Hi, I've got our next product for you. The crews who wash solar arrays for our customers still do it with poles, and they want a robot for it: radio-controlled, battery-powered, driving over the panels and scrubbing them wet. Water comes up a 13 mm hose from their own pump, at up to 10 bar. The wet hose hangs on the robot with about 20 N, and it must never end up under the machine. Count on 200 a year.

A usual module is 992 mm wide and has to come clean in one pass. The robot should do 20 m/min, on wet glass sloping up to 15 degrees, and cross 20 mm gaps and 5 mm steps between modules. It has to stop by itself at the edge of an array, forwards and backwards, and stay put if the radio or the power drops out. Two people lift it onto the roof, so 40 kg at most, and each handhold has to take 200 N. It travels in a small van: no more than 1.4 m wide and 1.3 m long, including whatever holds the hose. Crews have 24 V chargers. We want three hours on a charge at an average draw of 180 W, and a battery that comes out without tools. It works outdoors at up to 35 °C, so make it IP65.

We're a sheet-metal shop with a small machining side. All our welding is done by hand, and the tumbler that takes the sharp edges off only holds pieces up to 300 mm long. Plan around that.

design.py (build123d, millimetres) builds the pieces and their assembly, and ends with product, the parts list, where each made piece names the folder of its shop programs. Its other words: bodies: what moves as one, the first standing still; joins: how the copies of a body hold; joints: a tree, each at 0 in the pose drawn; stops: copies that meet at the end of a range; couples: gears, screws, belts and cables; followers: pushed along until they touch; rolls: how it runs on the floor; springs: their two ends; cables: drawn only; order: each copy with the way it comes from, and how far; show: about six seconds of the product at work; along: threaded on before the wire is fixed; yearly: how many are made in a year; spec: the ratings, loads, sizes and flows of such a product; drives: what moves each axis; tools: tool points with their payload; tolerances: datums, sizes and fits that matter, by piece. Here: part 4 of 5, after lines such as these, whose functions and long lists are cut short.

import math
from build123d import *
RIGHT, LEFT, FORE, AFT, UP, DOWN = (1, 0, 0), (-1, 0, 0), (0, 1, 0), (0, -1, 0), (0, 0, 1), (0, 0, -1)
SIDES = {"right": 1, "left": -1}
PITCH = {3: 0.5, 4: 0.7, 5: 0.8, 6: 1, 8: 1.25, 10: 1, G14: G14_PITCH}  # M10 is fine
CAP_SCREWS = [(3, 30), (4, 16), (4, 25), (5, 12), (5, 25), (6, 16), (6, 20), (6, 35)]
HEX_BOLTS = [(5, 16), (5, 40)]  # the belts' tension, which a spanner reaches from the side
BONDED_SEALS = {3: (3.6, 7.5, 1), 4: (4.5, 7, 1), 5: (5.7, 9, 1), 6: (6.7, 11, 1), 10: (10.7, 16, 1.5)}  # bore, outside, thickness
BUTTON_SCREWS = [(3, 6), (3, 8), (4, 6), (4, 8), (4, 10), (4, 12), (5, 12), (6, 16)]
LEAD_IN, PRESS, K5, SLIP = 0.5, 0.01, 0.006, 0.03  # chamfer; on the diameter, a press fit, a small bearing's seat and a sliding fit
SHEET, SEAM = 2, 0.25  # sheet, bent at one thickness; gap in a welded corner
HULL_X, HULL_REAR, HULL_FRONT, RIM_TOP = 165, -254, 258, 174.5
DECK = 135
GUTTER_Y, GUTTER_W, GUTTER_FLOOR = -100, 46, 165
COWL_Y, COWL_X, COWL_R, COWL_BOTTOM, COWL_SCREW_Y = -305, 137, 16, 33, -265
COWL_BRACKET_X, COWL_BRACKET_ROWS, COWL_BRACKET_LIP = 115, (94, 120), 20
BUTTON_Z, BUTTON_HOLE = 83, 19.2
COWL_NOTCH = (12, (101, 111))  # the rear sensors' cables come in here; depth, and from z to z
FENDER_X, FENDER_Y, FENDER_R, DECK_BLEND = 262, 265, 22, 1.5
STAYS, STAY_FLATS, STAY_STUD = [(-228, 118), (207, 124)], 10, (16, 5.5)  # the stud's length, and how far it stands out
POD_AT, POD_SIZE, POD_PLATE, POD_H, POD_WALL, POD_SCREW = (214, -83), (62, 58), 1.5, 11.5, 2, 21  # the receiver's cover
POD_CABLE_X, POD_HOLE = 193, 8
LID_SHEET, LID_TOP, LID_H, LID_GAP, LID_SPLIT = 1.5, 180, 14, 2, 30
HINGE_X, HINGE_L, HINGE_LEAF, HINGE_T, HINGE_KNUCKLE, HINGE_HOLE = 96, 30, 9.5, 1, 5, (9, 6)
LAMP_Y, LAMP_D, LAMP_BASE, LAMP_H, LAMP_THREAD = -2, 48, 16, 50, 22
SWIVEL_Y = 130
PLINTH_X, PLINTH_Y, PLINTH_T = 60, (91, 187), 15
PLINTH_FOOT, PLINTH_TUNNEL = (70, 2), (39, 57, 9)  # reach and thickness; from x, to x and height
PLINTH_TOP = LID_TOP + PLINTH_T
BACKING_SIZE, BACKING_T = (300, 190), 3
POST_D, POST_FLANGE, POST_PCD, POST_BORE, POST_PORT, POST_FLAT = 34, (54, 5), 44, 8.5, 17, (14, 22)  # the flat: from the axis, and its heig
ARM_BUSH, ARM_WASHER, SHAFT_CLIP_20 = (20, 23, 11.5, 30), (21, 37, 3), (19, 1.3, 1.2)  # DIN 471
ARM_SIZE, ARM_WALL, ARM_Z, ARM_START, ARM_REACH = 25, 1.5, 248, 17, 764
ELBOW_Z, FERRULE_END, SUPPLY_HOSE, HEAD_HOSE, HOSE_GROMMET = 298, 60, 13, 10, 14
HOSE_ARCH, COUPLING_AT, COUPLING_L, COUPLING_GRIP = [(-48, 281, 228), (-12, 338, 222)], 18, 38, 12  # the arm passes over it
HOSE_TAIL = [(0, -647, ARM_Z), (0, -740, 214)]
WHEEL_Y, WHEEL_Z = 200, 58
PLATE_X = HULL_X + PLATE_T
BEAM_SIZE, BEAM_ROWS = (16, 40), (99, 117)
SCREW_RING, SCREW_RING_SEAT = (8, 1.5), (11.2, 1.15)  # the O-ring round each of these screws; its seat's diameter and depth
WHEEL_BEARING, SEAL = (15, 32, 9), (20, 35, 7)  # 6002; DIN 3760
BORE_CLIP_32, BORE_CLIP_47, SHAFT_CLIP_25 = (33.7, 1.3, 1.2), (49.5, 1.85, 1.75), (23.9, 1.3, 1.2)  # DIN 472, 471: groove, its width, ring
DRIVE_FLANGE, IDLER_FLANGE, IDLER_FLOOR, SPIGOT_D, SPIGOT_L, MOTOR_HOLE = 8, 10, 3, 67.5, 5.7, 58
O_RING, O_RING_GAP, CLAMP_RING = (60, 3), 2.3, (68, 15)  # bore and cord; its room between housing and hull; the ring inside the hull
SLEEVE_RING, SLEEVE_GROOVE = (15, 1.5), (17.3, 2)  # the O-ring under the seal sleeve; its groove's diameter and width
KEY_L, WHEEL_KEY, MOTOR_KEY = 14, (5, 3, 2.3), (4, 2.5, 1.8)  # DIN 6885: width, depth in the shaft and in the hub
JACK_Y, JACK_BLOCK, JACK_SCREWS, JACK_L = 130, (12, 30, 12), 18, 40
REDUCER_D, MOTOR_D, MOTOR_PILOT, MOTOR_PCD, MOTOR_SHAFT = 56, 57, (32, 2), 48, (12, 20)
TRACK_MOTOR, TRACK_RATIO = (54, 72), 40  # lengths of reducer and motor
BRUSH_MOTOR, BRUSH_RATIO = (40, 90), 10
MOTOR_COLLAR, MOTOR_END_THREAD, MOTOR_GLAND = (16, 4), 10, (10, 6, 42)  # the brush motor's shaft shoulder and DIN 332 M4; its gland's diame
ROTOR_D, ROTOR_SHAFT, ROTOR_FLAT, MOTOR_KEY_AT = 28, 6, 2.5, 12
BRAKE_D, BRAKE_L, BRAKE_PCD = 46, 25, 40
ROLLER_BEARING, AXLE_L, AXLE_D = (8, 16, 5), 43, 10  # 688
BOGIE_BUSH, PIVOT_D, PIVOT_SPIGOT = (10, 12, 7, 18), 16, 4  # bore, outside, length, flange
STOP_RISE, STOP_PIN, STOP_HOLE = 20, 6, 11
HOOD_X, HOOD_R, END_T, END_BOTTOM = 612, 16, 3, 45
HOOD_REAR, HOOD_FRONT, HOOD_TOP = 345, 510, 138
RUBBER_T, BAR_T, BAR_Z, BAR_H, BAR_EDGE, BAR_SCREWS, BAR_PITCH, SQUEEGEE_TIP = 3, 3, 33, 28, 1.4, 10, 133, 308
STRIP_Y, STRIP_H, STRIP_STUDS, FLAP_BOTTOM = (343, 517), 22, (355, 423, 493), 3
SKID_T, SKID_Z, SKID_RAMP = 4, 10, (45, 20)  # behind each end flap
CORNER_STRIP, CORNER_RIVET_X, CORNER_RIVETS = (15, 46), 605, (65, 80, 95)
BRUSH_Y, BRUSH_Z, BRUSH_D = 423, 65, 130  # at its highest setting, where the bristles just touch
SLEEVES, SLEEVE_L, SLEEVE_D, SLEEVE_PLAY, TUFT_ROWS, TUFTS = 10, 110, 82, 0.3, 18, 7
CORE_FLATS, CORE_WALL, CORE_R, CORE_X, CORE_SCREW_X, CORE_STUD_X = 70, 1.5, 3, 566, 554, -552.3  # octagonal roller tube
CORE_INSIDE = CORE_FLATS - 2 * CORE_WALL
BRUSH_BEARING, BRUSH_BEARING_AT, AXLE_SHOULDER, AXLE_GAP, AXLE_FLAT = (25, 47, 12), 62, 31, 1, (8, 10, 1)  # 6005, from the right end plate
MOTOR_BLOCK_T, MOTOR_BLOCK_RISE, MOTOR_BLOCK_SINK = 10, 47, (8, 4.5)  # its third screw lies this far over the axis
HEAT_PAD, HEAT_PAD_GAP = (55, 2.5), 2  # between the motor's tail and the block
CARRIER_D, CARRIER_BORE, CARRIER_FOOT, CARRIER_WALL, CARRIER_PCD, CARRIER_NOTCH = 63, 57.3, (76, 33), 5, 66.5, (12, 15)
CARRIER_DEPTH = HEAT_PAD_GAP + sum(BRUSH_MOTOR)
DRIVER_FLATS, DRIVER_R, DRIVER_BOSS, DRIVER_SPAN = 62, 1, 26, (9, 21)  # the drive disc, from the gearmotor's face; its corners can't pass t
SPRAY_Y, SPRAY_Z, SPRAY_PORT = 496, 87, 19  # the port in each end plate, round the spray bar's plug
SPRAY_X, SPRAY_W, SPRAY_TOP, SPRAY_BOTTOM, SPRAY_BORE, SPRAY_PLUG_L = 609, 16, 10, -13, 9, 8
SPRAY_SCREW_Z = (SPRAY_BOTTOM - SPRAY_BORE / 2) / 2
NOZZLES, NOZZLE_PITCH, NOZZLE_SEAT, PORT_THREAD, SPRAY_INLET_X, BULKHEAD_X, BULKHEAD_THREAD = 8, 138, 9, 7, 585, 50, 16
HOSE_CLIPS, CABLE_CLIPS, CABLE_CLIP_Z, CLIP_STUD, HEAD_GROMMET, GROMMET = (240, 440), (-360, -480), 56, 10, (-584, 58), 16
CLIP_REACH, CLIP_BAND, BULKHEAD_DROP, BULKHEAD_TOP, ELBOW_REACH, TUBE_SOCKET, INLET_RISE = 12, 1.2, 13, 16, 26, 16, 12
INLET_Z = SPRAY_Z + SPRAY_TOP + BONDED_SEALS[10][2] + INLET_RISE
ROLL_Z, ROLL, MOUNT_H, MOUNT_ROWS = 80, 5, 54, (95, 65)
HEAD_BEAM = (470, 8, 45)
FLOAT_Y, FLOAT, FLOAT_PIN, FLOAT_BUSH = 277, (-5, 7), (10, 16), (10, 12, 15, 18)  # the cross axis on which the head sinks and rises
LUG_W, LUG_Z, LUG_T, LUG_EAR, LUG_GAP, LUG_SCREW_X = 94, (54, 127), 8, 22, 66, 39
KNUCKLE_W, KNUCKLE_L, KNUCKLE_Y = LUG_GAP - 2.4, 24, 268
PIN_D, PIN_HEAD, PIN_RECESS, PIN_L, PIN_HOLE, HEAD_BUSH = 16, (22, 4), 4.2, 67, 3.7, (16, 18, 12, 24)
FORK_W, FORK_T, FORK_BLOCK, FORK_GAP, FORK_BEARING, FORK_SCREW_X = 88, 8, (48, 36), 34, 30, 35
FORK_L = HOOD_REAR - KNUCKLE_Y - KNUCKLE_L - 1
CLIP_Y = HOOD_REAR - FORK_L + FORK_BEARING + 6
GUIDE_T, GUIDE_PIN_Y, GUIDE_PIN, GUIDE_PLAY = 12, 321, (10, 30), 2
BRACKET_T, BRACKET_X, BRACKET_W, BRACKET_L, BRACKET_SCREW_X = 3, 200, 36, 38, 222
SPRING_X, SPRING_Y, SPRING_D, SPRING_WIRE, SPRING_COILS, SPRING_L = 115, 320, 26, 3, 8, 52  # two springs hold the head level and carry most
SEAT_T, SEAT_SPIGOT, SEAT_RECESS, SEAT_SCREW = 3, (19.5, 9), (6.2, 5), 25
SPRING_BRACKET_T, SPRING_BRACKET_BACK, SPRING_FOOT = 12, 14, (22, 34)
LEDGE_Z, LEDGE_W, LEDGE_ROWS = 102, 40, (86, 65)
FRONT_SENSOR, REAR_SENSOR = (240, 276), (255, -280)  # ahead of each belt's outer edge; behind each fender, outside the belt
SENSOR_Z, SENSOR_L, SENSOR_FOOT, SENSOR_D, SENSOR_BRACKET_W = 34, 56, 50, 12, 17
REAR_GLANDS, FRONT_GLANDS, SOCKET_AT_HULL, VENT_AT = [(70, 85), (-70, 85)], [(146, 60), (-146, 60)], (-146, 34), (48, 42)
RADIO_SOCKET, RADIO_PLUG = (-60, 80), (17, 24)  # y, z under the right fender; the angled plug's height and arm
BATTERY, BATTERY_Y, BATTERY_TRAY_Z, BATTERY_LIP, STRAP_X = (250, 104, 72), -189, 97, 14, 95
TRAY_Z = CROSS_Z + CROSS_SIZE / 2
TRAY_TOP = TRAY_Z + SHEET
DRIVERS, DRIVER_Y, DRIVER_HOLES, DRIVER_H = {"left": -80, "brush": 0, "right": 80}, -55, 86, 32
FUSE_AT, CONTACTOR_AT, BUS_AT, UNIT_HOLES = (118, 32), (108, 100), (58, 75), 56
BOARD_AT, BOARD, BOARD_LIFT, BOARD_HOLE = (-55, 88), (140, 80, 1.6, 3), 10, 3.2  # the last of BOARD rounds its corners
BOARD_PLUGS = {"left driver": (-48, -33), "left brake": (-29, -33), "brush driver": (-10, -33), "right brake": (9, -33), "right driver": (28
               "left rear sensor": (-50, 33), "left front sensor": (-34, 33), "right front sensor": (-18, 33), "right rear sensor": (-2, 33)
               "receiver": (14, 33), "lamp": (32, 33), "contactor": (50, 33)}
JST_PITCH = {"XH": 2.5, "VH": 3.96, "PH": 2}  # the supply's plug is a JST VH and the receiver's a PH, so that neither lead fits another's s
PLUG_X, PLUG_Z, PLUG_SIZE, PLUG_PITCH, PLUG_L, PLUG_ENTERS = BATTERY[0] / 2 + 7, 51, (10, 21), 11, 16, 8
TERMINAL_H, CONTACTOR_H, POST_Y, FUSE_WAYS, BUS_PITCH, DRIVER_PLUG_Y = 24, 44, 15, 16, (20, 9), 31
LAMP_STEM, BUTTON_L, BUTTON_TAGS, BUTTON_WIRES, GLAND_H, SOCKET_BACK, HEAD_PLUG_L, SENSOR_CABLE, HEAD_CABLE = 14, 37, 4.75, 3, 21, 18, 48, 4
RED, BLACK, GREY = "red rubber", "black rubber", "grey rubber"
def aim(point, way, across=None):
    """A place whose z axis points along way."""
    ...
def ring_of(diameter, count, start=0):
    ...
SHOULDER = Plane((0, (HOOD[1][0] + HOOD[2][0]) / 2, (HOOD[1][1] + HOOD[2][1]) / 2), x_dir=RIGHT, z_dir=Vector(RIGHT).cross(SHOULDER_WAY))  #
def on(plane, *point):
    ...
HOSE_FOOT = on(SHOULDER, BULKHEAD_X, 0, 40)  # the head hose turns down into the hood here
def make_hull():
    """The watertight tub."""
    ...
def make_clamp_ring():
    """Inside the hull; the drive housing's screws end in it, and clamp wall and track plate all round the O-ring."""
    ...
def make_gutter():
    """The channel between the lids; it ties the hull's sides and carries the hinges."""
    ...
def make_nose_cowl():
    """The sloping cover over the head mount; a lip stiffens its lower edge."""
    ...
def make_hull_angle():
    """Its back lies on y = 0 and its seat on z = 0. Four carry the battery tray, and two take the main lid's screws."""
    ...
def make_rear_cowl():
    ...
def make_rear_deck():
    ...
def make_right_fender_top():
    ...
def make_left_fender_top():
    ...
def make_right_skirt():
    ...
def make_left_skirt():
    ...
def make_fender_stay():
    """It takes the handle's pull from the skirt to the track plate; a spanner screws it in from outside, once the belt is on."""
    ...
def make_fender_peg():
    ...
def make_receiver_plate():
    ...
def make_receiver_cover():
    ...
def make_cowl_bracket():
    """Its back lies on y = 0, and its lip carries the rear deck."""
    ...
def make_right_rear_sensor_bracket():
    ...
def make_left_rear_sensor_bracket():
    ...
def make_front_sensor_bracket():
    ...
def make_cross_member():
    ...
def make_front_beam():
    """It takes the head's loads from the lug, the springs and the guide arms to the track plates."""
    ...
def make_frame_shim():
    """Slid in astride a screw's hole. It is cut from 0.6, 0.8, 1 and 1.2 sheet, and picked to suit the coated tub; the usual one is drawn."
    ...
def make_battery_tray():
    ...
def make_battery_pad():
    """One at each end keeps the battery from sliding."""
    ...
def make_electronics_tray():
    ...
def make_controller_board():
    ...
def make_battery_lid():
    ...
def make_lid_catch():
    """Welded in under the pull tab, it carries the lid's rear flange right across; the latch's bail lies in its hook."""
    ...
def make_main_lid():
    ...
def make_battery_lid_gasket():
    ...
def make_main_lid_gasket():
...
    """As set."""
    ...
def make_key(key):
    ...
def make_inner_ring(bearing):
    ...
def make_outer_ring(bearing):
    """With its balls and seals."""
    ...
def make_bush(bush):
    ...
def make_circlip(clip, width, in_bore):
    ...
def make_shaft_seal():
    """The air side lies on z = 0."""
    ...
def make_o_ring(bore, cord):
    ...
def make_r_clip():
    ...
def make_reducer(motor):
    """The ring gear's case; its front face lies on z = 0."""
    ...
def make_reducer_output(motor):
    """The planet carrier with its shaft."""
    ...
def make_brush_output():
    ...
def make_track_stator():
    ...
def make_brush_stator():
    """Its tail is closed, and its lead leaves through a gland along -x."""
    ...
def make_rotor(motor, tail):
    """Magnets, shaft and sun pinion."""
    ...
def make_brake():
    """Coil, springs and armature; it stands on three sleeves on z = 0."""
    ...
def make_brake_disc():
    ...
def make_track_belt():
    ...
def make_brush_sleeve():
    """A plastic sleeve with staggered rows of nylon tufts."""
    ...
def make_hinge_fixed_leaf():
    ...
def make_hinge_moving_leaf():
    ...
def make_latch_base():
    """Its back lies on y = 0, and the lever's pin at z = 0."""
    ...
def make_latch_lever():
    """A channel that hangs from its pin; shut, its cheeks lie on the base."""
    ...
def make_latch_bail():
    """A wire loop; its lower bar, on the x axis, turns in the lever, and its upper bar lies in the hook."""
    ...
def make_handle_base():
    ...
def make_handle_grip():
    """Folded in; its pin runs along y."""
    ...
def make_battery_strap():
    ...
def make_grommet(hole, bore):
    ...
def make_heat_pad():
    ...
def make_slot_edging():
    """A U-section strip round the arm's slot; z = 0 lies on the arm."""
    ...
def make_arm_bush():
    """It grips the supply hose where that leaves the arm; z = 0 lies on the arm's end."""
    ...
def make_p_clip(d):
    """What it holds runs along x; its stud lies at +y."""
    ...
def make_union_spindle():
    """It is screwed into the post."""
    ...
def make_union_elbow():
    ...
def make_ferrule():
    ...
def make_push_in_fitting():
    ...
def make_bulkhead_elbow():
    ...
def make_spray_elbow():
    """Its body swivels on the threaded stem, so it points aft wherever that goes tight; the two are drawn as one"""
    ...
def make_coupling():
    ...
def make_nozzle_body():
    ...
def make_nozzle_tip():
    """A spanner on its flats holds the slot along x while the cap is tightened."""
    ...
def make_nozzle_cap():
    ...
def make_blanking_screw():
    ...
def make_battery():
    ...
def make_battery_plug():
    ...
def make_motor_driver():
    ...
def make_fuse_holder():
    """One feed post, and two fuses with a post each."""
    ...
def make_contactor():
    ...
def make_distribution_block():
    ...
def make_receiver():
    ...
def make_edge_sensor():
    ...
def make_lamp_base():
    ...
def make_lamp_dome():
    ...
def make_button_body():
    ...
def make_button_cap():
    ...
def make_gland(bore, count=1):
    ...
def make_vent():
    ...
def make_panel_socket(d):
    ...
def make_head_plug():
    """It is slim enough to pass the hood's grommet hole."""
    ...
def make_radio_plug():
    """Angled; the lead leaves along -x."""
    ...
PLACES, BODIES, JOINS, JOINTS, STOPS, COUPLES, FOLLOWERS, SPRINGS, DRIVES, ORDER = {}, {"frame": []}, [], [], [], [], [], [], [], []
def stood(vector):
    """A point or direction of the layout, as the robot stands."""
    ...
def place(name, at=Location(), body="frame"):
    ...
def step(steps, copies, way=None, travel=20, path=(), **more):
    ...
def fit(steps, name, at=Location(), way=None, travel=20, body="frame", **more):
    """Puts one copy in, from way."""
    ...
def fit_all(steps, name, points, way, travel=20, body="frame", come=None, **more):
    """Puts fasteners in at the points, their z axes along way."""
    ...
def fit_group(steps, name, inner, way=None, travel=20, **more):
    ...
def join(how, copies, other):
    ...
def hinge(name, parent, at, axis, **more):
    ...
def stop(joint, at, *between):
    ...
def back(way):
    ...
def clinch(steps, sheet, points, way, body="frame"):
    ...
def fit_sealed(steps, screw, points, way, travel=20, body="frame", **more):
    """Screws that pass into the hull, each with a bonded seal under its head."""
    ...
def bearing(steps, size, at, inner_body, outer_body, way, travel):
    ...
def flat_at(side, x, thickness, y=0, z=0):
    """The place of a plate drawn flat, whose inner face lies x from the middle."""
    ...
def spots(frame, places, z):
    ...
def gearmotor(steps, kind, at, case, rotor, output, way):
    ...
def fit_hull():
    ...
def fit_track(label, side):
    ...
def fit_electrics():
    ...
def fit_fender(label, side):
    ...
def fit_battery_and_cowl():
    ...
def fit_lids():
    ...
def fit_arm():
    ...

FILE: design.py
def fit_brush(head):
    """The roller. Its right end turns on a fixed axle; its left end is pushed over the motor, which carries and drives it."""
    steps = []
    right, left = (Location(Plane((side * HOOD_X, BRUSH_Y, BRUSH_Z), x_dir=(0, -side, 0), z_dir=(-side, 0, 0))) for side in (1, -1))  # z inward, y up
    middle = left * Pos(0, 0, HOOD_X)
    core = fit(steps, "Brush core", middle, body="brush")
    for spot in (middle * aim(point, way, UP) for point, way in radial(CORE_INSIDE / 2, CORE_STUD_X, 2)):  # they stop the first sleeve, and their heads lie flush inside
        join("press", [fit(steps, "Stud M4x10", spot, -Plane(spot).z_dir, 12, "brush")], core)
    for x in sleeve_places():
        fit(steps, "Brush sleeve", middle * Pos(0, 0, x), RIGHT, CORE_X - x + SLEEVE_L, "brush")
    fit_all(steps, "Tapping screw", [(x, BRUSH_Y, BRUSH_Z + SLEEVE_D / 2) for x in screwed_sleeves()], UP, 40, "brush")

    parts, hub_parts = [], []
    fit(parts, "Brush stub axle", right, body="head")
    hub = fit(hub_parts, "Brush hub", right * Pos(0, 0, HOOD_X - CORE_X), body="brush")
    join("press", bearing(hub_parts, 6005, right * Pos(0, 0, BRUSH_BEARING_AT), "head", "brush", LEFT, 20)[1:], hub)
    fit(hub_parts, "Bore circlip 47", right * Pos(0, 0, BRUSH_BEARING_AT + BRUSH_BEARING[2]), LEFT, 10, "brush")
    fit_group(parts, "brush hub", hub_parts, RIGHT, 85)
    fit(parts, "Shaft circlip 25", right * Pos(0, 0, BRUSH_BEARING_AT - SHAFT_CLIP_25[2]), RIGHT, 65, "head")
    fit(parts, "Axle block", right, RIGHT, 16, "head")
    fit_all(parts, "Set screw M6x8", [(HOOD_X - AXLE_FLAT[0], BRUSH_Y, BRUSH_Z + BRUSH_BEARING[0] / 2 - AXLE_FLAT[2] + 8)], UP, 10, "head")
    fit_group(steps, "brush idle end", parts, RIGHT, 60)
    for spot in (middle * aim(point, way, UP) for point, way in radial(CORE_FLATS / 2, CORE_SCREW_X)):
        fit(steps, "Button screw M4x10", spot, Plane(spot).z_dir, 12, "brush")

    parts, wheel, seat = [], [], []
    foot = left * Pos(0, 0, MOTOR_BLOCK_T)
    face = foot * Pos(0, 0, CARRIER_DEPTH)
    fit(parts, "Motor carrier", foot, body="head")
    _, stator, spinner, output = gearmotor(parts, "Brush", face, "head", "brush rotor", "brush", LEFT)
    fit_all(parts, "Button screw M4x12", spots(face, ring_of(MOTOR_PCD, 4), CARRIER_WALL), RIGHT, 14, "head")
    fit(parts, "Key 4x4x14", face * Pos(MOTOR_SHAFT[0] / 2 - MOTOR_KEY[1], 0, MOTOR_KEY_AT), FORE, 6, "brush")
    disc = fit(wheel, "Brush drive disc", face, body="brush")
    tyre = fit(wheel, "Drive tyre", face, RIGHT, 14, "brush")
    join("overmould", [tyre], disc)
    fit_group(parts, "brush drive wheel", wheel, RIGHT, 20)
    fit(parts, "Disc washer", face * Pos(0, 0, DRIVER_SPAN[1]), RIGHT, 6, "brush")
    fit(parts, "Button screw M4x10", face * Pos(0, 0, DRIVER_SPAN[1] + 1.5), RIGHT, 12, "brush")
    holder = fit(seat, "Motor block", left, body="head")
    join("press", [fit(seat, "Dowel 3x16", left * Pos(CARRIER_PCD / 2, 0, LEAD_IN), RIGHT, 12, "head")], holder)
    join("glue", [fit(seat, "Heat pad", foot, RIGHT, 10, "head")], holder)  # it is self-adhesive
    fit_group(parts, "motor block", seat, LEFT, 10)
    fit_all(parts, "Cap screw M4x16", spots(left, carrier_screws(), MOTOR_BLOCK_SINK[1]), LEFT, 18, "head")
    fit_group(steps, "brush drive", parts, LEFT, CARRIER_DEPTH)
    join("press", [tyre], core)  # it goes in wet, by hand
    fit_group(head, "brush", steps, DOWN, 130)
    for name in ("brush", "brush rotor"):
        hinge(name, "head", (0, BRUSH_Y, BRUSH_Z), RIGHT)
    COUPLES.append({"follows": "brush rotor", "drive": "brush", "ratio": BRUSH_RATIO, "between": [spinner, output], "unit": True})
    DRIVES.append({"joint": "brush", "by": [stator, spinner], "rated": 4.3, "peak": 8, "speed": 1800})


def fit_spray_bar(head):
    """Its own screws hold and clock it; the plugs only shut its ends, and come out through the end plates for flushing."""
    parts, nozzles = [], [(x, SPRAY_Y, SPRAY_Z + SPRAY_BOTTOM) for x in nozzle_places()]
    fit(parts, "Spray bar", Pos(0, SPRAY_Y, SPRAY_Z), body="head")
    fit_all(parts, "Bonded seal M6", nozzles, DOWN, 4, "head")
    for point in nozzles:
        step(parts, [place(f"Fan nozzle {part}", aim(point, DOWN) * Pos(0, 0, BONDED_SEALS[6][2]), "head") for part in ("body", "tip", "cap")], DOWN, 10)
    inlet = aim((SPRAY_INLET_X, SPRAY_Y, SPRAY_Z + SPRAY_TOP), UP, AFT)
    fit(parts, "Bonded seal M10", inlet, UP, 4, "head")
    fit(parts, "Spray elbow", inlet * Pos(0, 0, BONDED_SEALS[10][2]), UP, 10, "head")
    fit_group(head, "spray bar", parts, path=[(0, -3, 0), (0, 0, -80)])
    fit_all(head, "Button screw M4x12", [(x, HOOD_FRONT, SPRAY_Z + SPRAY_SCREW_Z) for x in spray_screws()], FORE, 14, "head")
    for side in (1, -1):
        fit_sealed(head, "Blanking screw M10x1", [(side * SPRAY_X, SPRAY_Y, SPRAY_Z)], (side, 0, 0), 16, "head")

def fit_head():
    steps, normal = [], tuple(SHOULDER.z_dir)
    # The head rides on its bristles, which are drawn unbent
    hinge("float", "frame", (0, FLOAT_Y, ROLL_Z), RIGHT, range=list(FLOAT), holds_by="load")
    hinge("head", "float", (0, HOOD_REAR - FORK_L, ROLL_Z), FORE, range=[-ROLL, ROLL], holds_by="load")
    hood = fit(steps, "Hood", body="head")
    plates = [fit(steps, name, flat_at(side, HOOD_X, END_T), (side, 0, 0), body="head") for name, side in (("End plate", 1), ("Motor end plate", -1))]
    join("weld", plates, hood)
    for plate, side in zip(plates, (1, -1)):
        join("weld", [fit(steps, "Corner strip", aim((side * CORNER_RIVET_X, HOOD_REAR + SHEET, CORNER_RIVETS[1]), FORE, (side, 0, 0)), FORE, 10, "head")], plate)
    fit_all(steps, "Blind rivet 3.2x8", [(x, HOOD_REAR, z) for x, z in corner_rivets()], AFT, 8, "head")
    clinch(steps, hood, [(x, HOOD_REAR + SHEET, BAR_Z) for x in bar_screws()], FORE, "head")
    for plate, side in zip(plates, (1, -1)):
        join("press", fit_all(steps, "Stud M4x20", [(side * HOOD_X, y, BRUSH_Z) for y in STRIP_STUDS], (side, 0, 0), 22, "head", (-side, 0, 0)), plate)
    join("press", fit_all(steps, "Stud M4x10", [on(SHOULDER, x, CLIP_STUD, 0) for x in HOSE_CLIPS], back(normal), 12, "head", normal), hood)
    join("press", fit_all(steps, "Stud M4x10", [(x, HOOD_REAR + SHEET, z) for x, z in cable_studs()], AFT, 12, "head", FORE), hood)
    step(steps, [place("Hose clip", aim(on(SHOULDER, x, CLIP_STUD - CLIP_REACH, -SHEET), back(normal), LEFT), "head") for x in HOSE_CLIPS], back(normal), 12)
    fit_all(steps, "Nut M4", [on(SHOULDER, x, CLIP_STUD, -SHEET - 2 * CLIP_BAND) for x in HOSE_CLIPS], back(normal), 8, "head")
    fit_all(steps, "Bulkhead elbow", [on(SHOULDER, BULKHEAD_X, 0, 0)], normal, 20, "head", back(normal))
    fit_all(steps, "Socket nut", [on(SHOULDER, BULKHEAD_X, 0, 0)], normal, 18, "head")
    fit(steps, "Head beam", Pos(0, HOOD_REAR + SHEET + HEAD_BEAM[1] / 2, sum(MOUNT_ROWS) / 2), FORE, 20, "head")
    parts = []
    fork = fit(parts, "Head fork", aim((0, HOOD_REAR, ROLL_Z), AFT), body="head")
    for y, way in ((HOOD_REAR - FORK_L, AFT), (HOOD_REAR - FORK_L + FORK_BEARING, FORE)):
        join("press", fit_all(parts, "Head bush", [(0, y, ROLL_Z)], way, 14, "head"), fork)
    fit_group(steps, "fork", parts, AFT)
    brackets = step(steps, [place("Guide bracket", Pos(side * BRACKET_X, HOOD_REAR, ROLL_Z) * Rot(0, 90 - 90 * side, 0), "head") for side in (1, -1)], AFT)
    step(steps, [place("Spring ledge", Pos(side * SPRING_X, HOOD_REAR, 0), "head") for side in SIDES.values()], AFT)
    for x, rows, thickness, screw in ((FORK_SCREW_X, MOUNT_ROWS, FORK_T, "Cap screw M6x20"), (SPRING_X, LEDGE_ROWS, BRACKET_T, "Button screw M6x16"), (BRACKET_SCREW_X, MOUNT_ROWS, BRACKET_T, "Cap screw M6x16")):
        for name, y in (("Washer M6", HOOD_REAR - thickness), (screw, HOOD_REAR - thickness - 1.6)):
            fit_all(steps, name, [(side * x, y, z) for side in (1, -1) for z in rows], AFT, 22, "head")
    fit_spray_bar(steps)
    fit_brush(steps)
    fit_all(steps, "Button screw M5x12", [(-HOOD_X - END_T, BRUSH_Y, BRUSH_Z + MOTOR_BLOCK_RISE)], LEFT, 14, "head")
    join("press", fit_all(steps, "Cable grommet", [(HEAD_GROMMET[0], HOOD_REAR, HEAD_GROMMET[1])], AFT, 6, "head"), hood)  # once the motor's plug has passed its hole
    step(steps, [place("Cable clip", aim((x, HOOD_REAR, CABLE_CLIP_Z), AFT), "head") for x in CABLE_CLIPS], AFT, 12)
    fit_all(steps, "Nut M4", [(x, HOOD_REAR - 2 * CLIP_BAND, z) for x, z in cable_studs()], AFT, 8, "head")
    for side in (1, -1):
        out, face = (side, 0, 0), HOOD_X + END_T
        fit_all(steps, "Button screw M5x12", [(side * face, y, BRUSH_Z) for y in block_screws()], out, 14, "head")
        for name, thickness in (("End skid", SKID_T), ("End flap", RUBBER_T), ("End strip", BAR_T)):
            fit(steps, name, flat_at(side, face, thickness), out, 20, "head")
            face += thickness
        fit_all(steps, "Nut M4", [(side * face, y, BRUSH_Z) for y in STRIP_STUDS], out, 14, "head")
    fit(steps, "Squeegee", way=AFT, body="head")
    fit(steps, "Squeegee bar", aim((0, HOOD_REAR - RUBBER_T, BAR_Z), AFT), AFT, 10, "head")
    fit_all(steps, "Button screw M4x10", [(x, HOOD_REAR - RUBBER_T - BAR_T, BAR_Z) for x in bar_screws()], AFT, 12, "head")
    top, bottom = LEDGE_Z - SEAT_T, LEDGE_Z - SEAT_T - SPRING_L
    for label, side in SIDES.items():
        x = side * SPRING_X
        fit_all(steps, "Spring seat", [(x, SPRING_Y, LEDGE_Z)], DOWN, 10, "head")
        fit_all(steps, "Cap screw M4x16", [(x, SPRING_Y, LEDGE_Z + BRACKET_T)], UP, 18, "head")
        spring = fit(steps, f"{label.capitalize()} head spring", Pos(x, SPRING_Y, bottom), DOWN, 12)  # it is tied short, with its lower seat, until the head is on
        fit(steps, "Spring seat", Pos(x, SPRING_Y, bottom - SEAT_T), DOWN, 12)
        SPRINGS.append({"copy": spring, "from": ["frame", stood((x, SPRING_Y, bottom))], "to": ["head", stood((x, SPRING_Y, top))]})

    parts, inner, at = [], [], aim((0, KNUCKLE_Y, ROLL_Z), FORE, LEFT)
    lug = fit(parts, "Pivot lug", aim((0, HULL_FRONT, ROLL_Z), FORE, LEFT))
    for side in (1, -1):
        join("press", fit_all(parts, "Float bush", [(side * LUG_GAP / 2, FLOAT_Y, ROLL_Z)], (-side, 0, 0), 16), lug)
    knuckle = fit(inner, "Head knuckle", at, body="float")
    join("press", [knuckle], fit(inner, "Head pin", at, AFT, 70, "float"))
    fit_group(parts, "knuckle", inner, FORE, 30)
    for side in (1, -1):
        fit_all(parts, "Float pin", [(side * KNUCKLE_W / 2, FLOAT_Y, ROLL_Z)], (side, 0, 0), 32, "float")
    for end in FLOAT:
        stop("float", end, knuckle, lug)
    fit_group(ORDER, "pivot", parts, path=[(0, 20, 0), (0, 0, -12), (0, 60, 0)])
    for name, y in (("Washer M6", HULL_FRONT + LUG_T), ("Cap screw M6x20", HULL_FRONT + LUG_T + 1.6)):
        fit_all(ORDER, name, [(side * LUG_SCREW_X, y, z) for side in (1, -1) for z in BEAM_ROWS], FORE, 32)
    for side in (1, -1):
        fit(ORDER, "Spring bracket", flat_at(side, SPRING_X - SPRING_BRACKET_T / 2, SPRING_BRACKET_T), path=[(0, 12, 0), (0, 0, -12), (0, 60, 0)])
        fit_all(ORDER, "Cap screw M5x25", [(side * SPRING_X, HULL_FRONT + SPRING_BRACKET_BACK, z) for z in BEAM_ROWS], FORE, 27)
        fit_all(ORDER, "Thin nut M6", [(side * SPRING_X, SPRING_Y, SPRING_FOOT[1])], UP, 10)
    fit_group(ORDER, "head", steps, FORE, 60)
    fit_all(ORDER, "Head plug", [(SOCKET_AT_HULL[0], HULL_FRONT, SOCKET_AT_HULL[1])], FORE, 10)
    fit(ORDER, "Washer M16", aim((0, HOOD_REAR - FORK_L + FORK_BEARING + 1.2, ROLL_Z), FORE), body="float", path=[[0, 12, 0], [0, 0, 80]])
    fit(ORDER, "R-clip", aim((0, CLIP_Y, ROLL_Z), FORE, DOWN), UP, 40, "float")
    pins = [fit_all(ORDER, "Guide pin", [(side * (PLATE_X + GUIDE_T), GUIDE_PIN_Y, ROLL_Z)], (side, 0, 0), 45)[0] for side in (1, -1)]
    for end in (1, -1):
        stop("head", end * ROLL, brackets[0], pins[0])
    # These are wound up until the head lies level with 25 N on its bristles, and locked by their nuts.
    fit_all(ORDER, "Set screw M6x25", [(side * SPRING_X, SPRING_Y, bottom - SEAT_T + SEAT_RECESS[1] - SEAT_SCREW) for side in (1, -1)], DOWN, SEAT_SCREW + 4)


fit_hull()
for LABEL, SIDE in SIDES.items():
    fit_track(LABEL, SIDE)
fit_electrics()
for LABEL, SIDE in SIDES.items():
    fit_fender(LABEL, SIDE)
fit_battery_and_cowl()
fit_lids()
fit_arm()
fit_head()


# ---------------------------------------------------------------- cables and hoses

def cable(d, finish, *corners, radius=None, body="frame"):
    """Straight runs between corners, which are rounded; a fourth item of a corner names the body that it lies on."""
    points = [Vector(*c[:3]) for c in corners]
    ways = [(b - a).normalized() for a, b in zip(points, points[1:])]
    bodies = [c[3] if len(c) > 3 else body for c in corners]
    room = [(b - a).length * (0.95 if k in (0, len(ways) - 1) else 0.49) for k, (a, b) in enumerate(zip(points, points[1:]))]
    through = [(bodies[0], points[0], ways[0])]
    for k, (a, b) in enumerate(zip(ways, ways[1:])):
        reach = min((radius or 4 * d) * math.tan(math.radians(a.get_angle(b)) / 2) + 0.5, room[k], room[k + 1])
        through += [(bodies[k + 1], points[k + 1] - a * reach, a), (bodies[k + 1], points[k + 1] + b * reach, b)]
    through.append((bodies[-1], points[-1], ways[-1]))
    return {"d": d, "finish": finish, "through": [[b, stood(p), stood(w)] for b, p, w in through]}


def hop(d, finish, start, end, height):
    """Up from one terminal, across at this height, and down to the other."""
    return cable(d, finish, start, (*start[:2], height), (*end[:2], height), end)


def board_plug(name, pin=0):
    x, y = BOARD_PLUGS[name]
    return BOARD_AT[0] + x + pin, BOARD_AT[1] + y, TRAY_Z + BOARD_LIFT + BOARD[2]


def to_board(name, height, pin=0):
    return (*board_plug(name, pin)[:2], height), board_plug(name, pin)


def driver_plug(name, x, end=1):
    """The front plug takes supply and signals; the rear one (end = -1) feeds the motor."""
    return DRIVERS[name] + x, DRIVER_Y + end * DRIVER_PLUG_Y, TRAY_TOP + DRIVER_H


def bus_post(pole, number):
    return BUS_AT[0] + pole * BUS_PITCH[0] / 2, BUS_AT[1] + (number - 2) * BUS_PITCH[1], TRAY_TOP + TERMINAL_H


def in_clip(x, d):
    return on(SHOULDER, x, CLIP_STUD - CLIP_REACH, -SHEET - CLIP_BAND - d / 2)


def power_wiring():
    plug_y, plug_z = BATTERY_Y + PLUG_L, BATTERY_TRAY_Z + SHEET + PLUG_Z
    fuse_in, fuse_out, control_fuse = ((FUSE_AT[0] + x * FUSE_WAYS / 2, FUSE_AT[1] + y * POST_Y, TRAY_TOP + TERMINAL_H) for x, y in ((0, -1), (-1, 1), (1, 1)))
    switch_in, switch_out = ((CONTACTOR_AT[0], CONTACTOR_AT[1] + end * POST_Y, TRAY_TOP + CONTACTOR_H) for end in (-1, 1))
    wires = [cable(4.5, finish, (PLUG_X, plug_y, plug_z + dz), (PLUG_X, GUTTER_Y, plug_z + dz), (*post[:2], 122), post)
             for finish, dz, post in ((RED, PLUG_PITCH / 2, fuse_in), (BLACK, -PLUG_PITCH / 2, bus_post(-1, 0)))]
    wires += [hop(4.5, RED, fuse_out, switch_in, 112), hop(4.5, RED, switch_out, bus_post(1, 4), 112)]
    for number, name in enumerate(("right", "brush", "left")):
        wires += [hop(3, RED, bus_post(1, number), driver_plug(name, 18), 94 + 7 * number), hop(3, BLACK, bus_post(-1, number + 1), driver_plug(name, 10), 97.5 + 7 * number)]
    for side, far in ((1, [(*control_fuse[:2], 130), control_fuse]), (-1, to_board("supply", 130, -JST_PITCH["VH"] / 2))):
        tag, x = (side * BUTTON_TAGS, COWL_Y + BUTTON_L - 2, BUTTON_Z), side * BUTTON_WIRES / 2
        wires.append(cable(1.8, RED, tag, (tag[0], tag[1] + 2.5, BUTTON_Z), (x, HULL_REAR - 8, BUTTON_Z), (x, -170, BUTTON_Z), (x, -120, 90), (x, -100, 130), *far))
    wires.append(hop(1.8, BLACK, bus_post(-1, 4), board_plug("supply", JST_PITCH["VH"] / 2), 86))
    wires.append(hop(3, GREY, board_plug("contactor"), (CONTACTOR_AT[0] - 13, CONTACTOR_AT[1], switch_in[2]), 104))
    return wires


def drive_wiring():
    cables = [hop(3.5, GREY, board_plug(f"{name} driver"), driver_plug(name, -15), 118) for name in DRIVERS]
    tail = PLATE_X - SPIGOT_L - sum(TRACK_MOTOR)
    for label, side in SIDES.items():
        x, y, plug = side * (tail - 16), (MOTOR_D + BRAKE_D) / 4 - WHEEL_Y, driver_plug(label, 0, -1)  # it leaves the motor's rear face, so that the drive draws out through the hull's hole
        cables.append(cable(5, BLACK, (side * tail, y, WHEEL_Z), (x, y, WHEEL_Z), (x, -135, WHEEL_Z), (plug[0], -120, 100), (*plug[:2], 100), plug, radius=16))
        x = side * (tail - BRAKE_L + 3)
        cables.append(cable(3, GREY, (x, BRAKE_D / 2 - WHEEL_Y, WHEEL_Z), (x, -135, WHEEL_Z), (side * 40, -105, 123), *to_board(f"{label} brake", 123)))
    plug, (x, z), hole = driver_plug("brush", 0, -1), SOCKET_AT_HULL, HEAD_GROMMET
    cables.append(cable(HEAD_CABLE, BLACK, plug, (*plug[:2], 150), (x, 195, 150), (x, 195, z), (x, HULL_FRONT - SOCKET_BACK, z), radius=20))
    loop_y, wall = HULL_FRONT + HEAD_PLUG_L + 20, (HOOD_REAR - CLIP_BAND - HEAD_CABLE / 2, CABLE_CLIP_Z)
    gland_x, gland_y = MOTOR_BLOCK_T + HEAT_PAD_GAP + MOTOR_GLAND[1] - HOOD_X, BRUSH_Y - MOTOR_GLAND[2]
    cables.append(cable(HEAD_CABLE, BLACK, (x, HULL_FRONT + HEAD_PLUG_L, z, "frame"), (x, loop_y, z, "frame"), (-235, loop_y, 24), (-290, loop_y, 50), (CABLE_CLIPS[0] + 25, *wall), (CABLE_CLIPS[1] - 20, *wall),
                        (hole[0] + 45, loop_y - 4, hole[1]), (hole[0], loop_y - 4, hole[1]), (hole[0], HOOD_REAR + 10, hole[1]), (gland_x, gland_y - 7, BRUSH_Z), (gland_x, gland_y, BRUSH_Z), radius=19, body="head"))
    return cables


def sensor_wiring():
    top, cables = SENSOR_Z + SENSOR_L, []
    for label, side in SIDES.items():
        sensor, level = (side * REAR_SENSOR[0], REAR_SENSOR[1]), sum(COWL_NOTCH[1]) / 2  # along the fender's rear wall, and in through the cowl's notch
        x, y, z = side * REAR_GLANDS[0][0], HULL_REAR - GLAND_H - 18, REAR_GLANDS[0][1]
        cables.append(cable(SENSOR_CABLE, BLACK, (*sensor, top), (*sensor, level), (side * (HULL_X - 19), -FENDER_Y - 5, level), (side * COWL_BRACKET_X, y, z), (x, y, z), (x, -238, z), (x, -218, 91.5), (x, -122, 91.5),
                            (x, -100, 137), *to_board(f"{label} rear sensor", 137), radius=13))
        sensor, x, y, z = (side * FRONT_SENSOR[0], FRONT_SENSOR[1]), side * FRONT_GLANDS[0][0], HULL_FRONT + GLAND_H + 15, FRONT_GLANDS[0][1]
        down = side * (FRONT_SENSOR[0] - 32)
        cables.append(cable(SENSOR_CABLE, BLACK, (*sensor, top), (*sensor, top + 16), (down, y, top + 16), (down, y, z), (x, y, z), (x, 215, z), (side * 80, 180, 100), *to_board(f"{label} front sensor", 100), radius=13))
    (y, z), x, loop = RADIO_SOCKET, HULL_X + RADIO_PLUG[0], POD_AT[1] - 60  # the loop lets the fender lift far enough to reach the plug
    cables.append(cable(SENSOR_CABLE, GREY, (POD_CABLE_X, POD_AT[1], DECK + POD_PLATE), (POD_CABLE_X, POD_AT[1], DECK - 20), (x, loop, DECK - 20), (x, loop, z), (x, y - RADIO_PLUG[1], z), radius=13))
    cables.append(cable(SENSOR_CABLE, GREY, (HULL_X - SOCKET_BACK, y, z), (124, y, z), (124, y, 142), *to_board("receiver", 142), radius=13))
    for pin, finish in ((-JST_PITCH["XH"] / 2, RED), (JST_PITCH["XH"] / 2, BLACK)):  # by way of the lid's hinges, so that it can open
        cables.append(cable(1.8, finish, (pin, LAMP_Y, LID_TOP - LAMP_STEM), (pin, LAMP_Y, 157), (20 + pin, -66, 157), (20 + pin, -66, 132), *to_board("lamp", 132, pin)))
    return cables


def coupling_end(along):
    """A point of the head hose's falling run, so far along its quick coupling."""
    start = Vector(HOSE_ARCH[-1])
    return tuple(start + (Vector(HOSE_FOOT) - start).normalized() * (COUPLING_AT + along))


def hoses():
    port, drop = PLINTH_TOP + POST_PORT, -BULKHEAD_DROP
    inlet = (SPRAY_INLET_X, SPRAY_Y - ELBOW_REACH + TUBE_SOCKET, INLET_Z)
    return [cable(SUPPLY_HOSE, "#f5c518 rubber", (0, SWIVEL_Y - FERRULE_END + 20, ELBOW_Z, "union"), (0, 45, ELBOW_Z), (0, -170, ARM_Z), *HOSE_TAIL, radius=60, body="swivel"),
            cable(HEAD_HOSE, BLACK, (0, SWIVEL_Y + POST_FLAT[0] + 3, port), (0, PLINTH_Y[1] + 16, port), *HOSE_ARCH, coupling_end(COUPLING_GRIP), radius=45),
            cable(HEAD_HOSE, BLACK, coupling_end(COUPLING_L - COUPLING_GRIP), (*HOSE_FOOT, "head"), (*on(SHOULDER, BULKHEAD_X, 0, 0), "head"), radius=45),
            cable(HEAD_HOSE, BLACK, on(SHOULDER, BULKHEAD_X + ELBOW_REACH - TUBE_SOCKET, 0, drop), on(SHOULDER, BULKHEAD_X + 70, 0, drop), in_clip(BULKHEAD_X + 130, HEAD_HOSE), in_clip(SPRAY_INLET_X, HEAD_HOSE),
                  (SPRAY_INLET_X, inlet[1] - 40, inlet[2]), inlet, radius=32, body="head")]


def fit_coupling():
    way = Vector(coupling_end(1)) - Vector(coupling_end(0))
    fit(ORDER, "Head hose coupling", aim(coupling_end(0), way, way.cross(Vector(UP))), UP)


fit_coupling()

if __name__ == "__main__":
    def copies(name, piece):
        return [at * piece for at in PLACES[name]]

    assembly = Compound(children=[
        *copies("Hull", make_hull()),  # Hull
        *copies("Hull angle", make_hull_angle()),  # Hull angle
        *copies("Gutter", make_gutter()),  # Gutter
        *copies("Nose cowl", make_nose_cowl()),  # Nose cowl
        *copies("Clinch nut M4", make_clinch_nut()),  # Clinch nut M4
        *copies("Cross member", make_cross_member()),  # Cross member
        *copies("Front beam", make_front_beam()),  # Front beam
        *copies("Track plate", make_track_plate()),  # Track plate
        *copies("Cap screw M6x20", make_cap_screw(6, 20)),  # Cap screw M6x20
        *copies("Guide arm", make_guide_arm()),  # Guide arm
        *copies("Dowel 3x16", make_dowel()),  # Dowel 3x16
        *copies("Cap screw M6x35", make_cap_screw(6, 35)),  # Cap screw M6x35
        *copies("Frame shim", make_frame_shim()),  # Frame shim
        *copies("Screw O-ring", make_o_ring(*SCREW_RING)),  # Screw O-ring
        *copies("Tension block", make_tension_block()),  # Tension block
        *copies("Cap screw M4x16", make_cap_screw(4, 16)),  # Cap screw M4x16
        *copies("Nut M5", make_nut(5, 8, 4.7)),  # Nut M5
        *copies("Hex bolt M5x40", make_hex_bolt(5, JACK_L)),  # Hex bolt M5x40
        *copies("Bogie pivot", make_bogie_pivot()),  # Bogie pivot
        *copies("Cap screw M6x16", make_cap_screw(6, 16)),  # Cap screw M6x16
        *copies("Drive shaft", make_drive_shaft()),  # Drive shaft
        *copies("Bearing 6002 inner ring", make_inner_ring(WHEEL_BEARING)),  # Bearing 6002 inner ring
        *copies("Bearing 6002 outer ring", make_outer_ring(WHEEL_BEARING)),  # Bearing 6002 outer ring
        *copies("Shaft sleeve", make_shaft_sleeve()),  # Shaft sleeve
        *copies("Bearing spacer", make_bearing_spacer()),  # Bearing spacer
        *copies("Drive housing", make_drive_housing()),  # Drive housing
        *copies("Bore circlip 32", make_circlip(BORE_CLIP_32, 3.2, True)),  # Bore circlip 32
        *copies("Shaft seal", make_shaft_seal()),  # Shaft seal
        *copies("Track reducer", make_reducer(TRACK_MOTOR)),  # Track reducer
        *copies("Track motor stator", make_track_stator()),  # Track motor stator
        *copies("Track motor rotor", make_rotor(TRACK_MOTOR, 10)),  # Track motor rotor
        *copies("Track reducer output", make_reducer_output(TRACK_MOTOR)),  # Track reducer output
        *copies("Brake disc", make_brake_disc()),  # Brake disc
        *copies("Brake", make_brake()),  # Brake
        *copies("Cap screw M3x30", make_cap_screw(3, 30)),  # Cap screw M3x30
        *copies("Key 4x4x14", make_key(MOTOR_KEY)),  # Key 4x4x14
        *copies("Cap screw M4x25", make_cap_screw(4, 25)),  # Cap screw M4x25
        *copies("Cap screw M5x25", make_cap_screw(5, 25)),  # Cap screw M5x25
        *copies("Clamp ring", make_clamp_ring()),  # Clamp ring
        *copies("O-ring", make_o_ring(*O_RING)),  # O-ring
        *copies("Seal sleeve", make_seal_sleeve()),  # Seal sleeve
        *copies("Sleeve O-ring", make_o_ring(*SLEEVE_RING)),  # Sleeve O-ring
        *copies("Cap screw M5x12", make_cap_screw(5, 12)),  # Cap screw M5x12
        *copies("Wheel rim", make_wheel_rim()),  # Wheel rim
        *copies("Wheel disc", make_wheel_disc()),  # Wheel disc
        *copies("Button screw M4x10", make_button_screw(4, 10)),  # Button screw M4x10
        *copies("Wheel ring", make_wheel_ring()),  # Wheel ring
        *copies("Key 5x5x14", make_key(WHEEL_KEY)),  # Key 5x5x14
        *copies("Wheel washer", make_washer(5.3, 25, 1.5)),  # Wheel washer
        *copies("Button screw M5x12", make_button_screw(5, 12)),  # Button screw M5x12
        *copies("Idler shaft", make_idler_shaft()),  # Idler shaft
        *copies("Idler housing", make_idler_housing()),  # Idler housing
        *copies("Washer M5", make_washer(5.3, 10, 1)),  # Washer M5
        *copies("Hex bolt M5x16", make_hex_bolt(5, 16)),  # Hex bolt M5x16
        *copies("Bogie plate", make_bogie_plate()),  # Bogie plate
        *copies("Bogie bush", make_bush(BOGIE_BUSH)),  # Bogie bush
        *copies("Road roller", make_road_roller()),  # Road roller
        *copies("Roller axle", make_roller_axle()),  # Roller axle
        *copies("Bearing 688 inner ring", make_inner_ring(ROLLER_BEARING)),  # Bearing 688 inner ring
        *copies("Bearing 688 outer ring", make_outer_ring(ROLLER_BEARING)),  # Bearing 688 outer ring
        *copies("Outer track plate", make_outer_track_plate()),  # Outer track plate
        *copies("Grooved pin 6x12", make_grooved_pin(STOP_PIN, 12)),  # Grooved pin 6x12
        *copies("Button screw M6x16", make_button_screw(6, 16)),  # Button screw M6x16
        *copies("Track belt", make_track_belt()),  # Track belt
        *copies("Cable gland", make_gland(SENSOR_CABLE)),  # Cable gland
        *copies("Twin gland", make_gland(2, 2)),  # Twin gland
        *copies("Gland nut", make_nut(12, 17, 5)),  # Gland nut
        *copies("Right rear sensor bracket", make_right_rear_sensor_bracket()),  # Right rear sensor bracket
        *copies("Left rear sensor bracket", make_left_rear_sensor_bracket()),  # Left rear sensor bracket
        *copies("Cowl bracket", make_cowl_bracket()),  # Cowl bracket
        *copies("Button screw M4x6", make_button_screw(4, 6)),  # Button screw M4x6
        *copies("Button screw M4x8", make_button_screw(4, 8)),  # Button screw M4x8
        *copies("Button screw M4x12", make_button_screw(4, 12)),  # Button screw M4x12
        *copies("Sensor nut", make_nut(SENSOR_D, 17, 4)),  # Sensor nut
        *copies("Edge sensor", make_edge_sensor()),  # Edge sensor
        *copies("Vent", make_vent()),  # Vent
        *copies("Front sensor bracket", make_front_sensor_bracket()),  # Front sensor bracket
        *copies("Head socket", make_panel_socket(12)),  # Head socket
        *copies("Radio socket", make_panel_socket(8)),  # Radio socket
        *copies("Radio plug", make_radio_plug()),  # Radio plug
        *copies("Socket nut", make_nut(16, 19, 4)),  # Socket nut
        *copies("Electronics tray", make_electronics_tray()),  # Electronics tray
        *copies("Standoff", make_standoff()),  # Standoff
        *copies("Motor driver", make_motor_driver()),  # Motor driver
        *copies("Fuse holder", make_fuse_holder()),  # Fuse holder
        *copies("Contactor", make_contactor()),  # Contactor
        *copies("Distribution block", make_distribution_block()),  # Distribution block
        *copies("Controller board", make_controller_board()),  # Controller board
        *copies("Button screw M3x6", make_button_screw(3, 6)),  # Button screw M3x6
        *copies("Battery tray", make_battery_tray()),  # Battery tray
        *copies("Right fender top", make_right_fender_top()),  # Right fender top
        *copies("Right skirt", make_right_skirt()),  # Right skirt
        *copies("Fender stay", make_fender_stay()),  # Fender stay
        *copies("Set screw M5x16", make_set_screw(5, STAY_STUD[0])),  # Set screw M5x16
        *copies("Fender peg", make_fender_peg()),  # Fender peg
        *copies("Blind nut M4", make_blind_nut()),  # Blind nut M4
        *copies("Handle base", make_handle_base()),  # Handle base

        *copies("Handle grip", make_handle_grip()),  # Handle grip
        *copies("Receiver plate", make_receiver_plate()),  # Receiver plate
        *copies("Button screw M3x8", make_button_screw(3, 8)),  # Button screw M3x8
        *copies("Radio receiver", make_receiver()),  # Radio receiver
        *copies("Receiver cover", make_receiver_cover()),  # Receiver cover
        *copies("Tapping screw", make_tapping_screw()),  # Tapping screw
        *copies("Left fender top", make_left_fender_top()),  # Left fender top
        *copies("Left skirt", make_left_skirt()),  # Left skirt
        *copies("Battery pad", make_battery_pad()),  # Battery pad
        *copies("Battery", make_battery()),  # Battery
        *copies("Battery strap", make_battery_strap()),  # Battery strap
        *copies("Battery plug", make_battery_plug()),  # Battery plug
        *copies("Rear deck", make_rear_deck()),  # Rear deck
        *copies("Rear cowl", make_rear_cowl()),  # Rear cowl
        *copies("Power button", make_button_body()),  # Power button
        *copies("Power button cap", make_button_cap()),  # Power button cap
        *copies("Power button nut", make_nut(19, 22, 3)),  # Power button nut
        *copies("Main lid", make_main_lid()),  # Main lid
        *copies("Main lid gasket", make_main_lid_gasket()),  # Main lid gasket
        *copies("Hinge fixed leaf", make_hinge_fixed_leaf()),  # Hinge fixed leaf
        *copies("Hinge moving leaf", make_hinge_moving_leaf()),  # Hinge moving leaf
        *copies("Blind rivet 3.2x6", make_rivet(HINGE_T + LID_SHEET)),  # Blind rivet 3.2x6
        *copies("Status lamp base", make_lamp_base()),  # Status lamp base
        *copies("Status lamp dome", make_lamp_dome()),  # Status lamp dome
        *copies("Lamp nut", make_nut(LAMP_THREAD, 27, 5)),  # Lamp nut
        *copies("Pedestal plinth", make_pedestal_plinth()),  # Pedestal plinth
        *copies("Pedestal backing", make_pedestal_backing()),  # Pedestal backing
        *copies("Blind rivet 3.2x10", make_dome_rivet(BACKING_T + LID_SHEET + PLINTH_FOOT[1])),  # Blind rivet 3.2x10
        *copies("Swivel post", make_swivel_post()),  # Swivel post
        *copies("Rotary union spindle", make_union_spindle()),  # Rotary union spindle
        *copies("Push-in fitting", make_push_in_fitting()),  # Push-in fitting
        *copies("Pedestal cover", make_pedestal_cover()),  # Pedestal cover
        *copies("Hose grommet", make_grommet(HOSE_GROMMET, HEAD_HOSE)),  # Hose grommet
        *copies("Knob", make_knob()),  # Knob
        *copies("Blind rivet 3.2x7", make_rivet(HINGE_T + SHEET)),  # Blind rivet 3.2x7
        *copies("Lid cleat", make_lid_cleat()),  # Lid cleat
        *copies("Cleat pad", make_cleat_pad()),  # Cleat pad
        *copies("Battery lid", make_battery_lid()),  # Battery lid
        *copies("Lid catch", make_lid_catch()),  # Lid catch
        *copies("Battery lid gasket", make_battery_lid_gasket()),  # Battery lid gasket
        *copies("Nut M3", make_nut(3, 5.5, 2.4)),  # Nut M3
        *copies("Latch base", make_latch_base()),  # Latch base
        *copies("Latch lever", make_latch_lever()),  # Latch lever
        *copies("Latch bail", make_latch_bail()),  # Latch bail
        *copies("Arm hub", make_arm_hub()),  # Arm hub
        *copies("Hose arm", make_hose_arm()),  # Hose arm
        *copies("Slot edging", make_slot_edging()),  # Slot edging
        *copies("Arm end bush", make_arm_bush()),  # Arm end bush
        *copies("Arm bush", make_bush(ARM_BUSH)),  # Arm bush
        *copies("Arm washer", make_washer(*ARM_WASHER)),  # Arm washer
        *copies("Shaft circlip 20", make_circlip(SHAFT_CLIP_20, 2.6, False)),  # Shaft circlip 20
        *copies("Rotary union elbow", make_union_elbow()),  # Rotary union elbow
        *copies("Hose ferrule", make_ferrule()),  # Hose ferrule
        *copies("Hood", make_hood()),  # Hood
        *copies("End plate", make_end_plate()),  # End plate
        *copies("Motor end plate", make_motor_end_plate()),  # Motor end plate
        *copies("Corner strip", make_corner_strip()),  # Corner strip
        *copies("Blind rivet 3.2x8", make_dome_rivet(2 * SHEET)),  # Blind rivet 3.2x8
        *copies("Stud M4x20", make_stud(20)),  # Stud M4x20
        *copies("Stud M4x10", make_stud(10)),  # Stud M4x10
        *copies("Hose clip", make_p_clip(HEAD_HOSE)),  # Hose clip
        *copies("Cable clip", make_p_clip(HEAD_CABLE)),  # Cable clip
        *copies("Nut M4", make_nylon_nut()),  # Nut M4
        *copies("Bulkhead elbow", make_bulkhead_elbow()),  # Bulkhead elbow
        *copies("Cable grommet", make_grommet(GROMMET, HEAD_CABLE)),  # Cable grommet
        *copies("Head beam", make_head_beam()),  # Head beam
        *copies("Head fork", make_head_fork()),  # Head fork
        *copies("Head bush", make_bush(HEAD_BUSH)),  # Head bush
        *copies("Guide bracket", make_guide_bracket()),  # Guide bracket
        *copies("Spring ledge", make_spring_ledge()),  # Spring ledge
        *copies("Spring bracket", make_spring_bracket()),  # Spring bracket
        *copies("Spring seat", make_spring_seat()),  # Spring seat
        *copies("Right head spring", make_head_spring()),  # Right head spring
        *copies("Left head spring", make_head_spring()),  # Left head spring
        *copies("Set screw M6x25", make_set_screw(6, SEAT_SCREW)),  # Set screw M6x25
        *copies("Thin nut M6", make_nut(6, 10, 3)),  # Thin nut M6
        *copies("Washer M6", make_washer(6.4, 12, 1.6)),  # Washer M6
        *copies("Spray bar", make_spray_bar()),  # Spray bar
        *copies("Fan nozzle body", make_nozzle_body()),  # Fan nozzle body
        *copies("Fan nozzle tip", make_nozzle_tip()),  # Fan nozzle tip
        *copies("Fan nozzle cap", make_nozzle_cap()),  # Fan nozzle cap
        *copies("Spray elbow", make_spray_elbow()),  # Spray elbow
        *copies("Brush core", make_brush_core()),  # Brush core
        *copies("Brush drive disc", make_brush_drive_disc()),  # Brush drive disc
        *copies("Drive tyre", make_drive_tyre()),  # Drive tyre
        *copies("Disc washer", make_washer(4.3, 20, 1.5)),  # Disc washer
        *copies("Brush sleeve", make_brush_sleeve()),  # Brush sleeve
        *copies("Brush stub axle", make_brush_stub_axle()),  # Brush stub axle
        *copies("Brush hub", make_brush_hub()),  # Brush hub
        *copies("Bearing 6005 inner ring", make_inner_ring(BRUSH_BEARING)),  # Bearing 6005 inner ring
        *copies("Bearing 6005 outer ring", make_outer_ring(BRUSH_BEARING)),  # Bearing 6005 outer ring
        *copies("Bore circlip 47", make_circlip(BORE_CLIP_47, 4.4, True)),  # Bore circlip 47
        *copies("Shaft circlip 25", make_circlip(SHAFT_CLIP_25, 3, False)),  # Shaft circlip 25
        *copies("Axle block", make_axle_block()),  # Axle block
        *copies("Set screw M6x8", make_set_screw(6, 8)),  # Set screw M6x8
        *copies("Motor carrier", make_motor_carrier()),  # Motor carrier
        *copies("Motor block", make_motor_block()),  # Motor block
        *copies("Heat pad", make_heat_pad()),  # Heat pad
        *copies("Brush reducer", make_reducer(BRUSH_MOTOR)),  # Brush reducer
        *copies("Brush motor stator", make_brush_stator()),  # Brush motor stator
        *copies("Brush motor rotor", make_rotor(BRUSH_MOTOR, -4)),  # Brush motor rotor
        *copies("Brush reducer output", make_brush_output()),  # Brush reducer output
        *copies("Bonded seal M3", make_washer(*BONDED_SEALS[3])),  # Bonded seal M3
        *copies("Bonded seal M4", make_washer(*BONDED_SEALS[4])),  # Bonded seal M4
        *copies("Bonded seal M5", make_washer(*BONDED_SEALS[5])),  # Bonded seal M5
        *copies("Bonded seal M6", make_washer(*BONDED_SEALS[6])),  # Bonded seal M6
        *copies("Bonded seal M10", make_washer(*BONDED_SEALS[10])),  # Bonded seal M10
        *copies("Blanking screw M10x1", make_blanking_screw()),  # Blanking screw M10x1
        *copies("End skid", make_end_skid()),  # End skid
        *copies("End flap", make_end_flap()),  # End flap
        *copies("End strip", make_end_strip()),  # End strip
        *copies("Squeegee", make_squeegee()),  # Squeegee
        *copies("Squeegee bar", make_squeegee_bar()),  # Squeegee bar
        *copies("Pivot lug", make_pivot_lug()),  # Pivot lug
        *copies("Float bush", make_bush(FLOAT_BUSH)),  # Float bush
        *copies("Head knuckle", make_head_knuckle()),  # Head knuckle
        *copies("Float pin", make_shoulder_screw(*FLOAT_PIN)),  # Float pin
        *copies("Head pin", make_head_pin()),  # Head pin
        *copies("Head plug", make_head_plug()),  # Head plug
        *copies("Washer M16", make_washer(17, 30, 3)),  # Washer M16
        *copies("R-clip", make_r_clip()),  # R-clip
        *copies("Guide pin", make_shoulder_screw(*GUIDE_PIN)),  # Guide pin
        *copies("Head hose coupling", make_coupling()),  # Head hose coupling
    ])


# ---------------------------------------------------------------- the product

SHEET_ALU, BAR_ALU, TUBE_ALU, STAINLESS, STAINLESS_BAR = "aluminium 5052-H32", "aluminium 6061-T6", "aluminium 6063-T6", "stainless steel 304", "stainless steel 303"
BLACK_POWDER, YELLOW_POWDER = "#14151c paint", "#f7b500 paint"
MADE = [
    (SHEET_ALU, BLACK_POWDER, "Hull, Hull angle, Gutter, Nose cowl, Rear cowl, Rear deck, Right fender top, Left fender top, Right skirt, Left skirt, Receiver plate, Lid cleat, Pedestal cover, Hood, End plate, "
                              "Motor end plate, Corner strip, Right rear sensor bracket, Left rear sensor bracket, Front sensor bracket"),
    (SHEET_ALU, YELLOW_POWDER, "Main lid, Battery lid, Lid catch"),
    (SHEET_ALU, "aluminium", "Cowl bracket, Battery tray, Electronics tray, Pedestal backing, Wheel ring, Frame shim"),
    (BAR_ALU, BLACK_POWDER, "Pedestal plinth"),
    (BAR_ALU, "#1b1c22 aluminium", "Bogie plate, Outer track plate, Track plate"),
    (BAR_ALU, "aluminium", "Fender stay, Cross member, Front beam, Arm hub, Drive housing, Idler housing, Bearing spacer, Wheel rim, Wheel disc, Tension block, Road roller, Pivot lug, Head fork, Guide arm, "
                           "Head beam, Axle block, Brush stub axle, Motor carrier, Motor block, Brush hub, Brush drive disc, Clamp ring, Fender peg, Head knuckle, Spring bracket, Spring seat"),
    (TUBE_ALU, "aluminium", "Hose arm, Spray bar, Brush core"),
    (STAINLESS, "stainless steel", "Guide bracket, Spring ledge, Right head spring, Left head spring, Squeegee bar, End strip"),
    (STAINLESS_BAR, "stainless steel", "Idler shaft, Drive shaft, Shaft sleeve, Seal sleeve, Bogie pivot, Roller axle, Head pin, Swivel post"),
    ("acetal (POM)", "black plastic", "End skid"),
    ("rubber EPDM", "black rubber", "Squeegee, Cleat pad, Battery pad, Drive tyre"),
    ("rubber EPDM", "#6f747c rubber", "End flap"),
    ("foam", "black foam", "Main lid gasket, Battery lid gasket"),
    ("PA12", "#14151c plastic", "Receiver cover"),
    ("FR4", "green", "Controller board"),
]


def thread(male, d, pitch, start, end):
    return {"male": male, "d": d, "pitch": pitch, "from": list(start), "to": list(end)}


def axial(male, d, pitch, start, end):
    return [thread(male, d, pitch, (0, 0, start), (0, 0, end))]


def tapped_ring(places, d, start, end):
    return [thread(False, d, PITCH[d], (x, y, start), (x, y, end)) for x, y in places]


def bought(name, material, finish, grams=None, threads=None, **more):
    return {"bought": name, "material": material, "finish": finish, **({"grams": grams} if grams else {}), **({"threads": threads} if threads else {}), **more}


def standard(name):
    return {"bought": name, "finish": "stainless steel"}


def gearmotor_pieces(kind, name, grams, in_shaft=None, in_tail=None):
    threads = [tapped_ring(ring_of(MOTOR_PCD, 4), 4, 0, -11), in_shaft, in_tail, None]
    parts = [("reducer", "steel"), ("reducer output", "steel"), ("motor stator", "black paint"), ("motor rotor", "steel")]
    return {f"{kind} {part}": bought(name, "steel", finish, weight, holes_) for (part, finish), weight, holes_ in zip(parts, grams, threads)}


BRAKE = "spring-applied brake 0.5 N m, 24 V 6 W"
UNION = "rotary union, elbow type, G1/4 with a 9 mm hose tail, 16 bar, brass, PTFE seal, with thread sealant"
NOZZLE = "flat fan nozzle M6, three-piece, with a tip that is aimed under its cap nut, 120 degrees, 0.75 l/min at 3 bar, stainless"
HINGE, LATCH, HANDLE = "stainless butt hinge 30 x 19", "stainless toggle latch with a sprung bail and a padlock eye", "spring-return folding handle 132, 40 kg"
LAMP, BUTTON = "dome status lamp 48 mm, white LED, 24 V 2 W, IP65", "panel push button 19 mm, latching, flush, 5 A, IP67, with potted leads"
BOUGHT = {
    **{f"Cap screw M{d}x{length}": standard(f"ISO4762 M{d}x{length}, with thread lock") for d, length in CAP_SCREWS},
    **{f"Button screw M{d}x{length}": standard(f"ISO7380 M{d}x{length}, with thread lock") for d, length in BUTTON_SCREWS},
    **{f"Hex bolt M{d}x{length}": standard(f"ISO4017 M{d}x{length}") for d, length in HEX_BOLTS},
    **{f"Bonded seal M{d}": bought(f"bonded seal M{d}, {bore} x {outside} x {t}, stainless and nitrile", STAINLESS, "blackened steel")  # ring and lip are drawn as one
       for d, (bore, outside, t) in BONDED_SEALS.items()},
    "Set screw M5x16": standard("ISO4026 M5x16, with thread lock"), "Set screw M6x8": standard("ISO4026 M6x8, with thread lock"), "Set screw M6x25": standard("ISO4026 M6x25"),
    "Tapping screw": standard("TAPPING 2.9x9.5"),
    "Nut M3": standard("ISO4032 M3"), "Nut M4": standard("ISO10511 M4"), "Nut M5": standard("ISO4032 M5"), "Thin nut M6": standard("ISO4035 M6"), "Dowel 3x16": standard("ISO2338 3x16"),
    "Washer M5": standard("ISO7089 M5"), "Washer M6": standard("ISO7089 M6"), "Washer M16": standard("ISO7089 M16"),
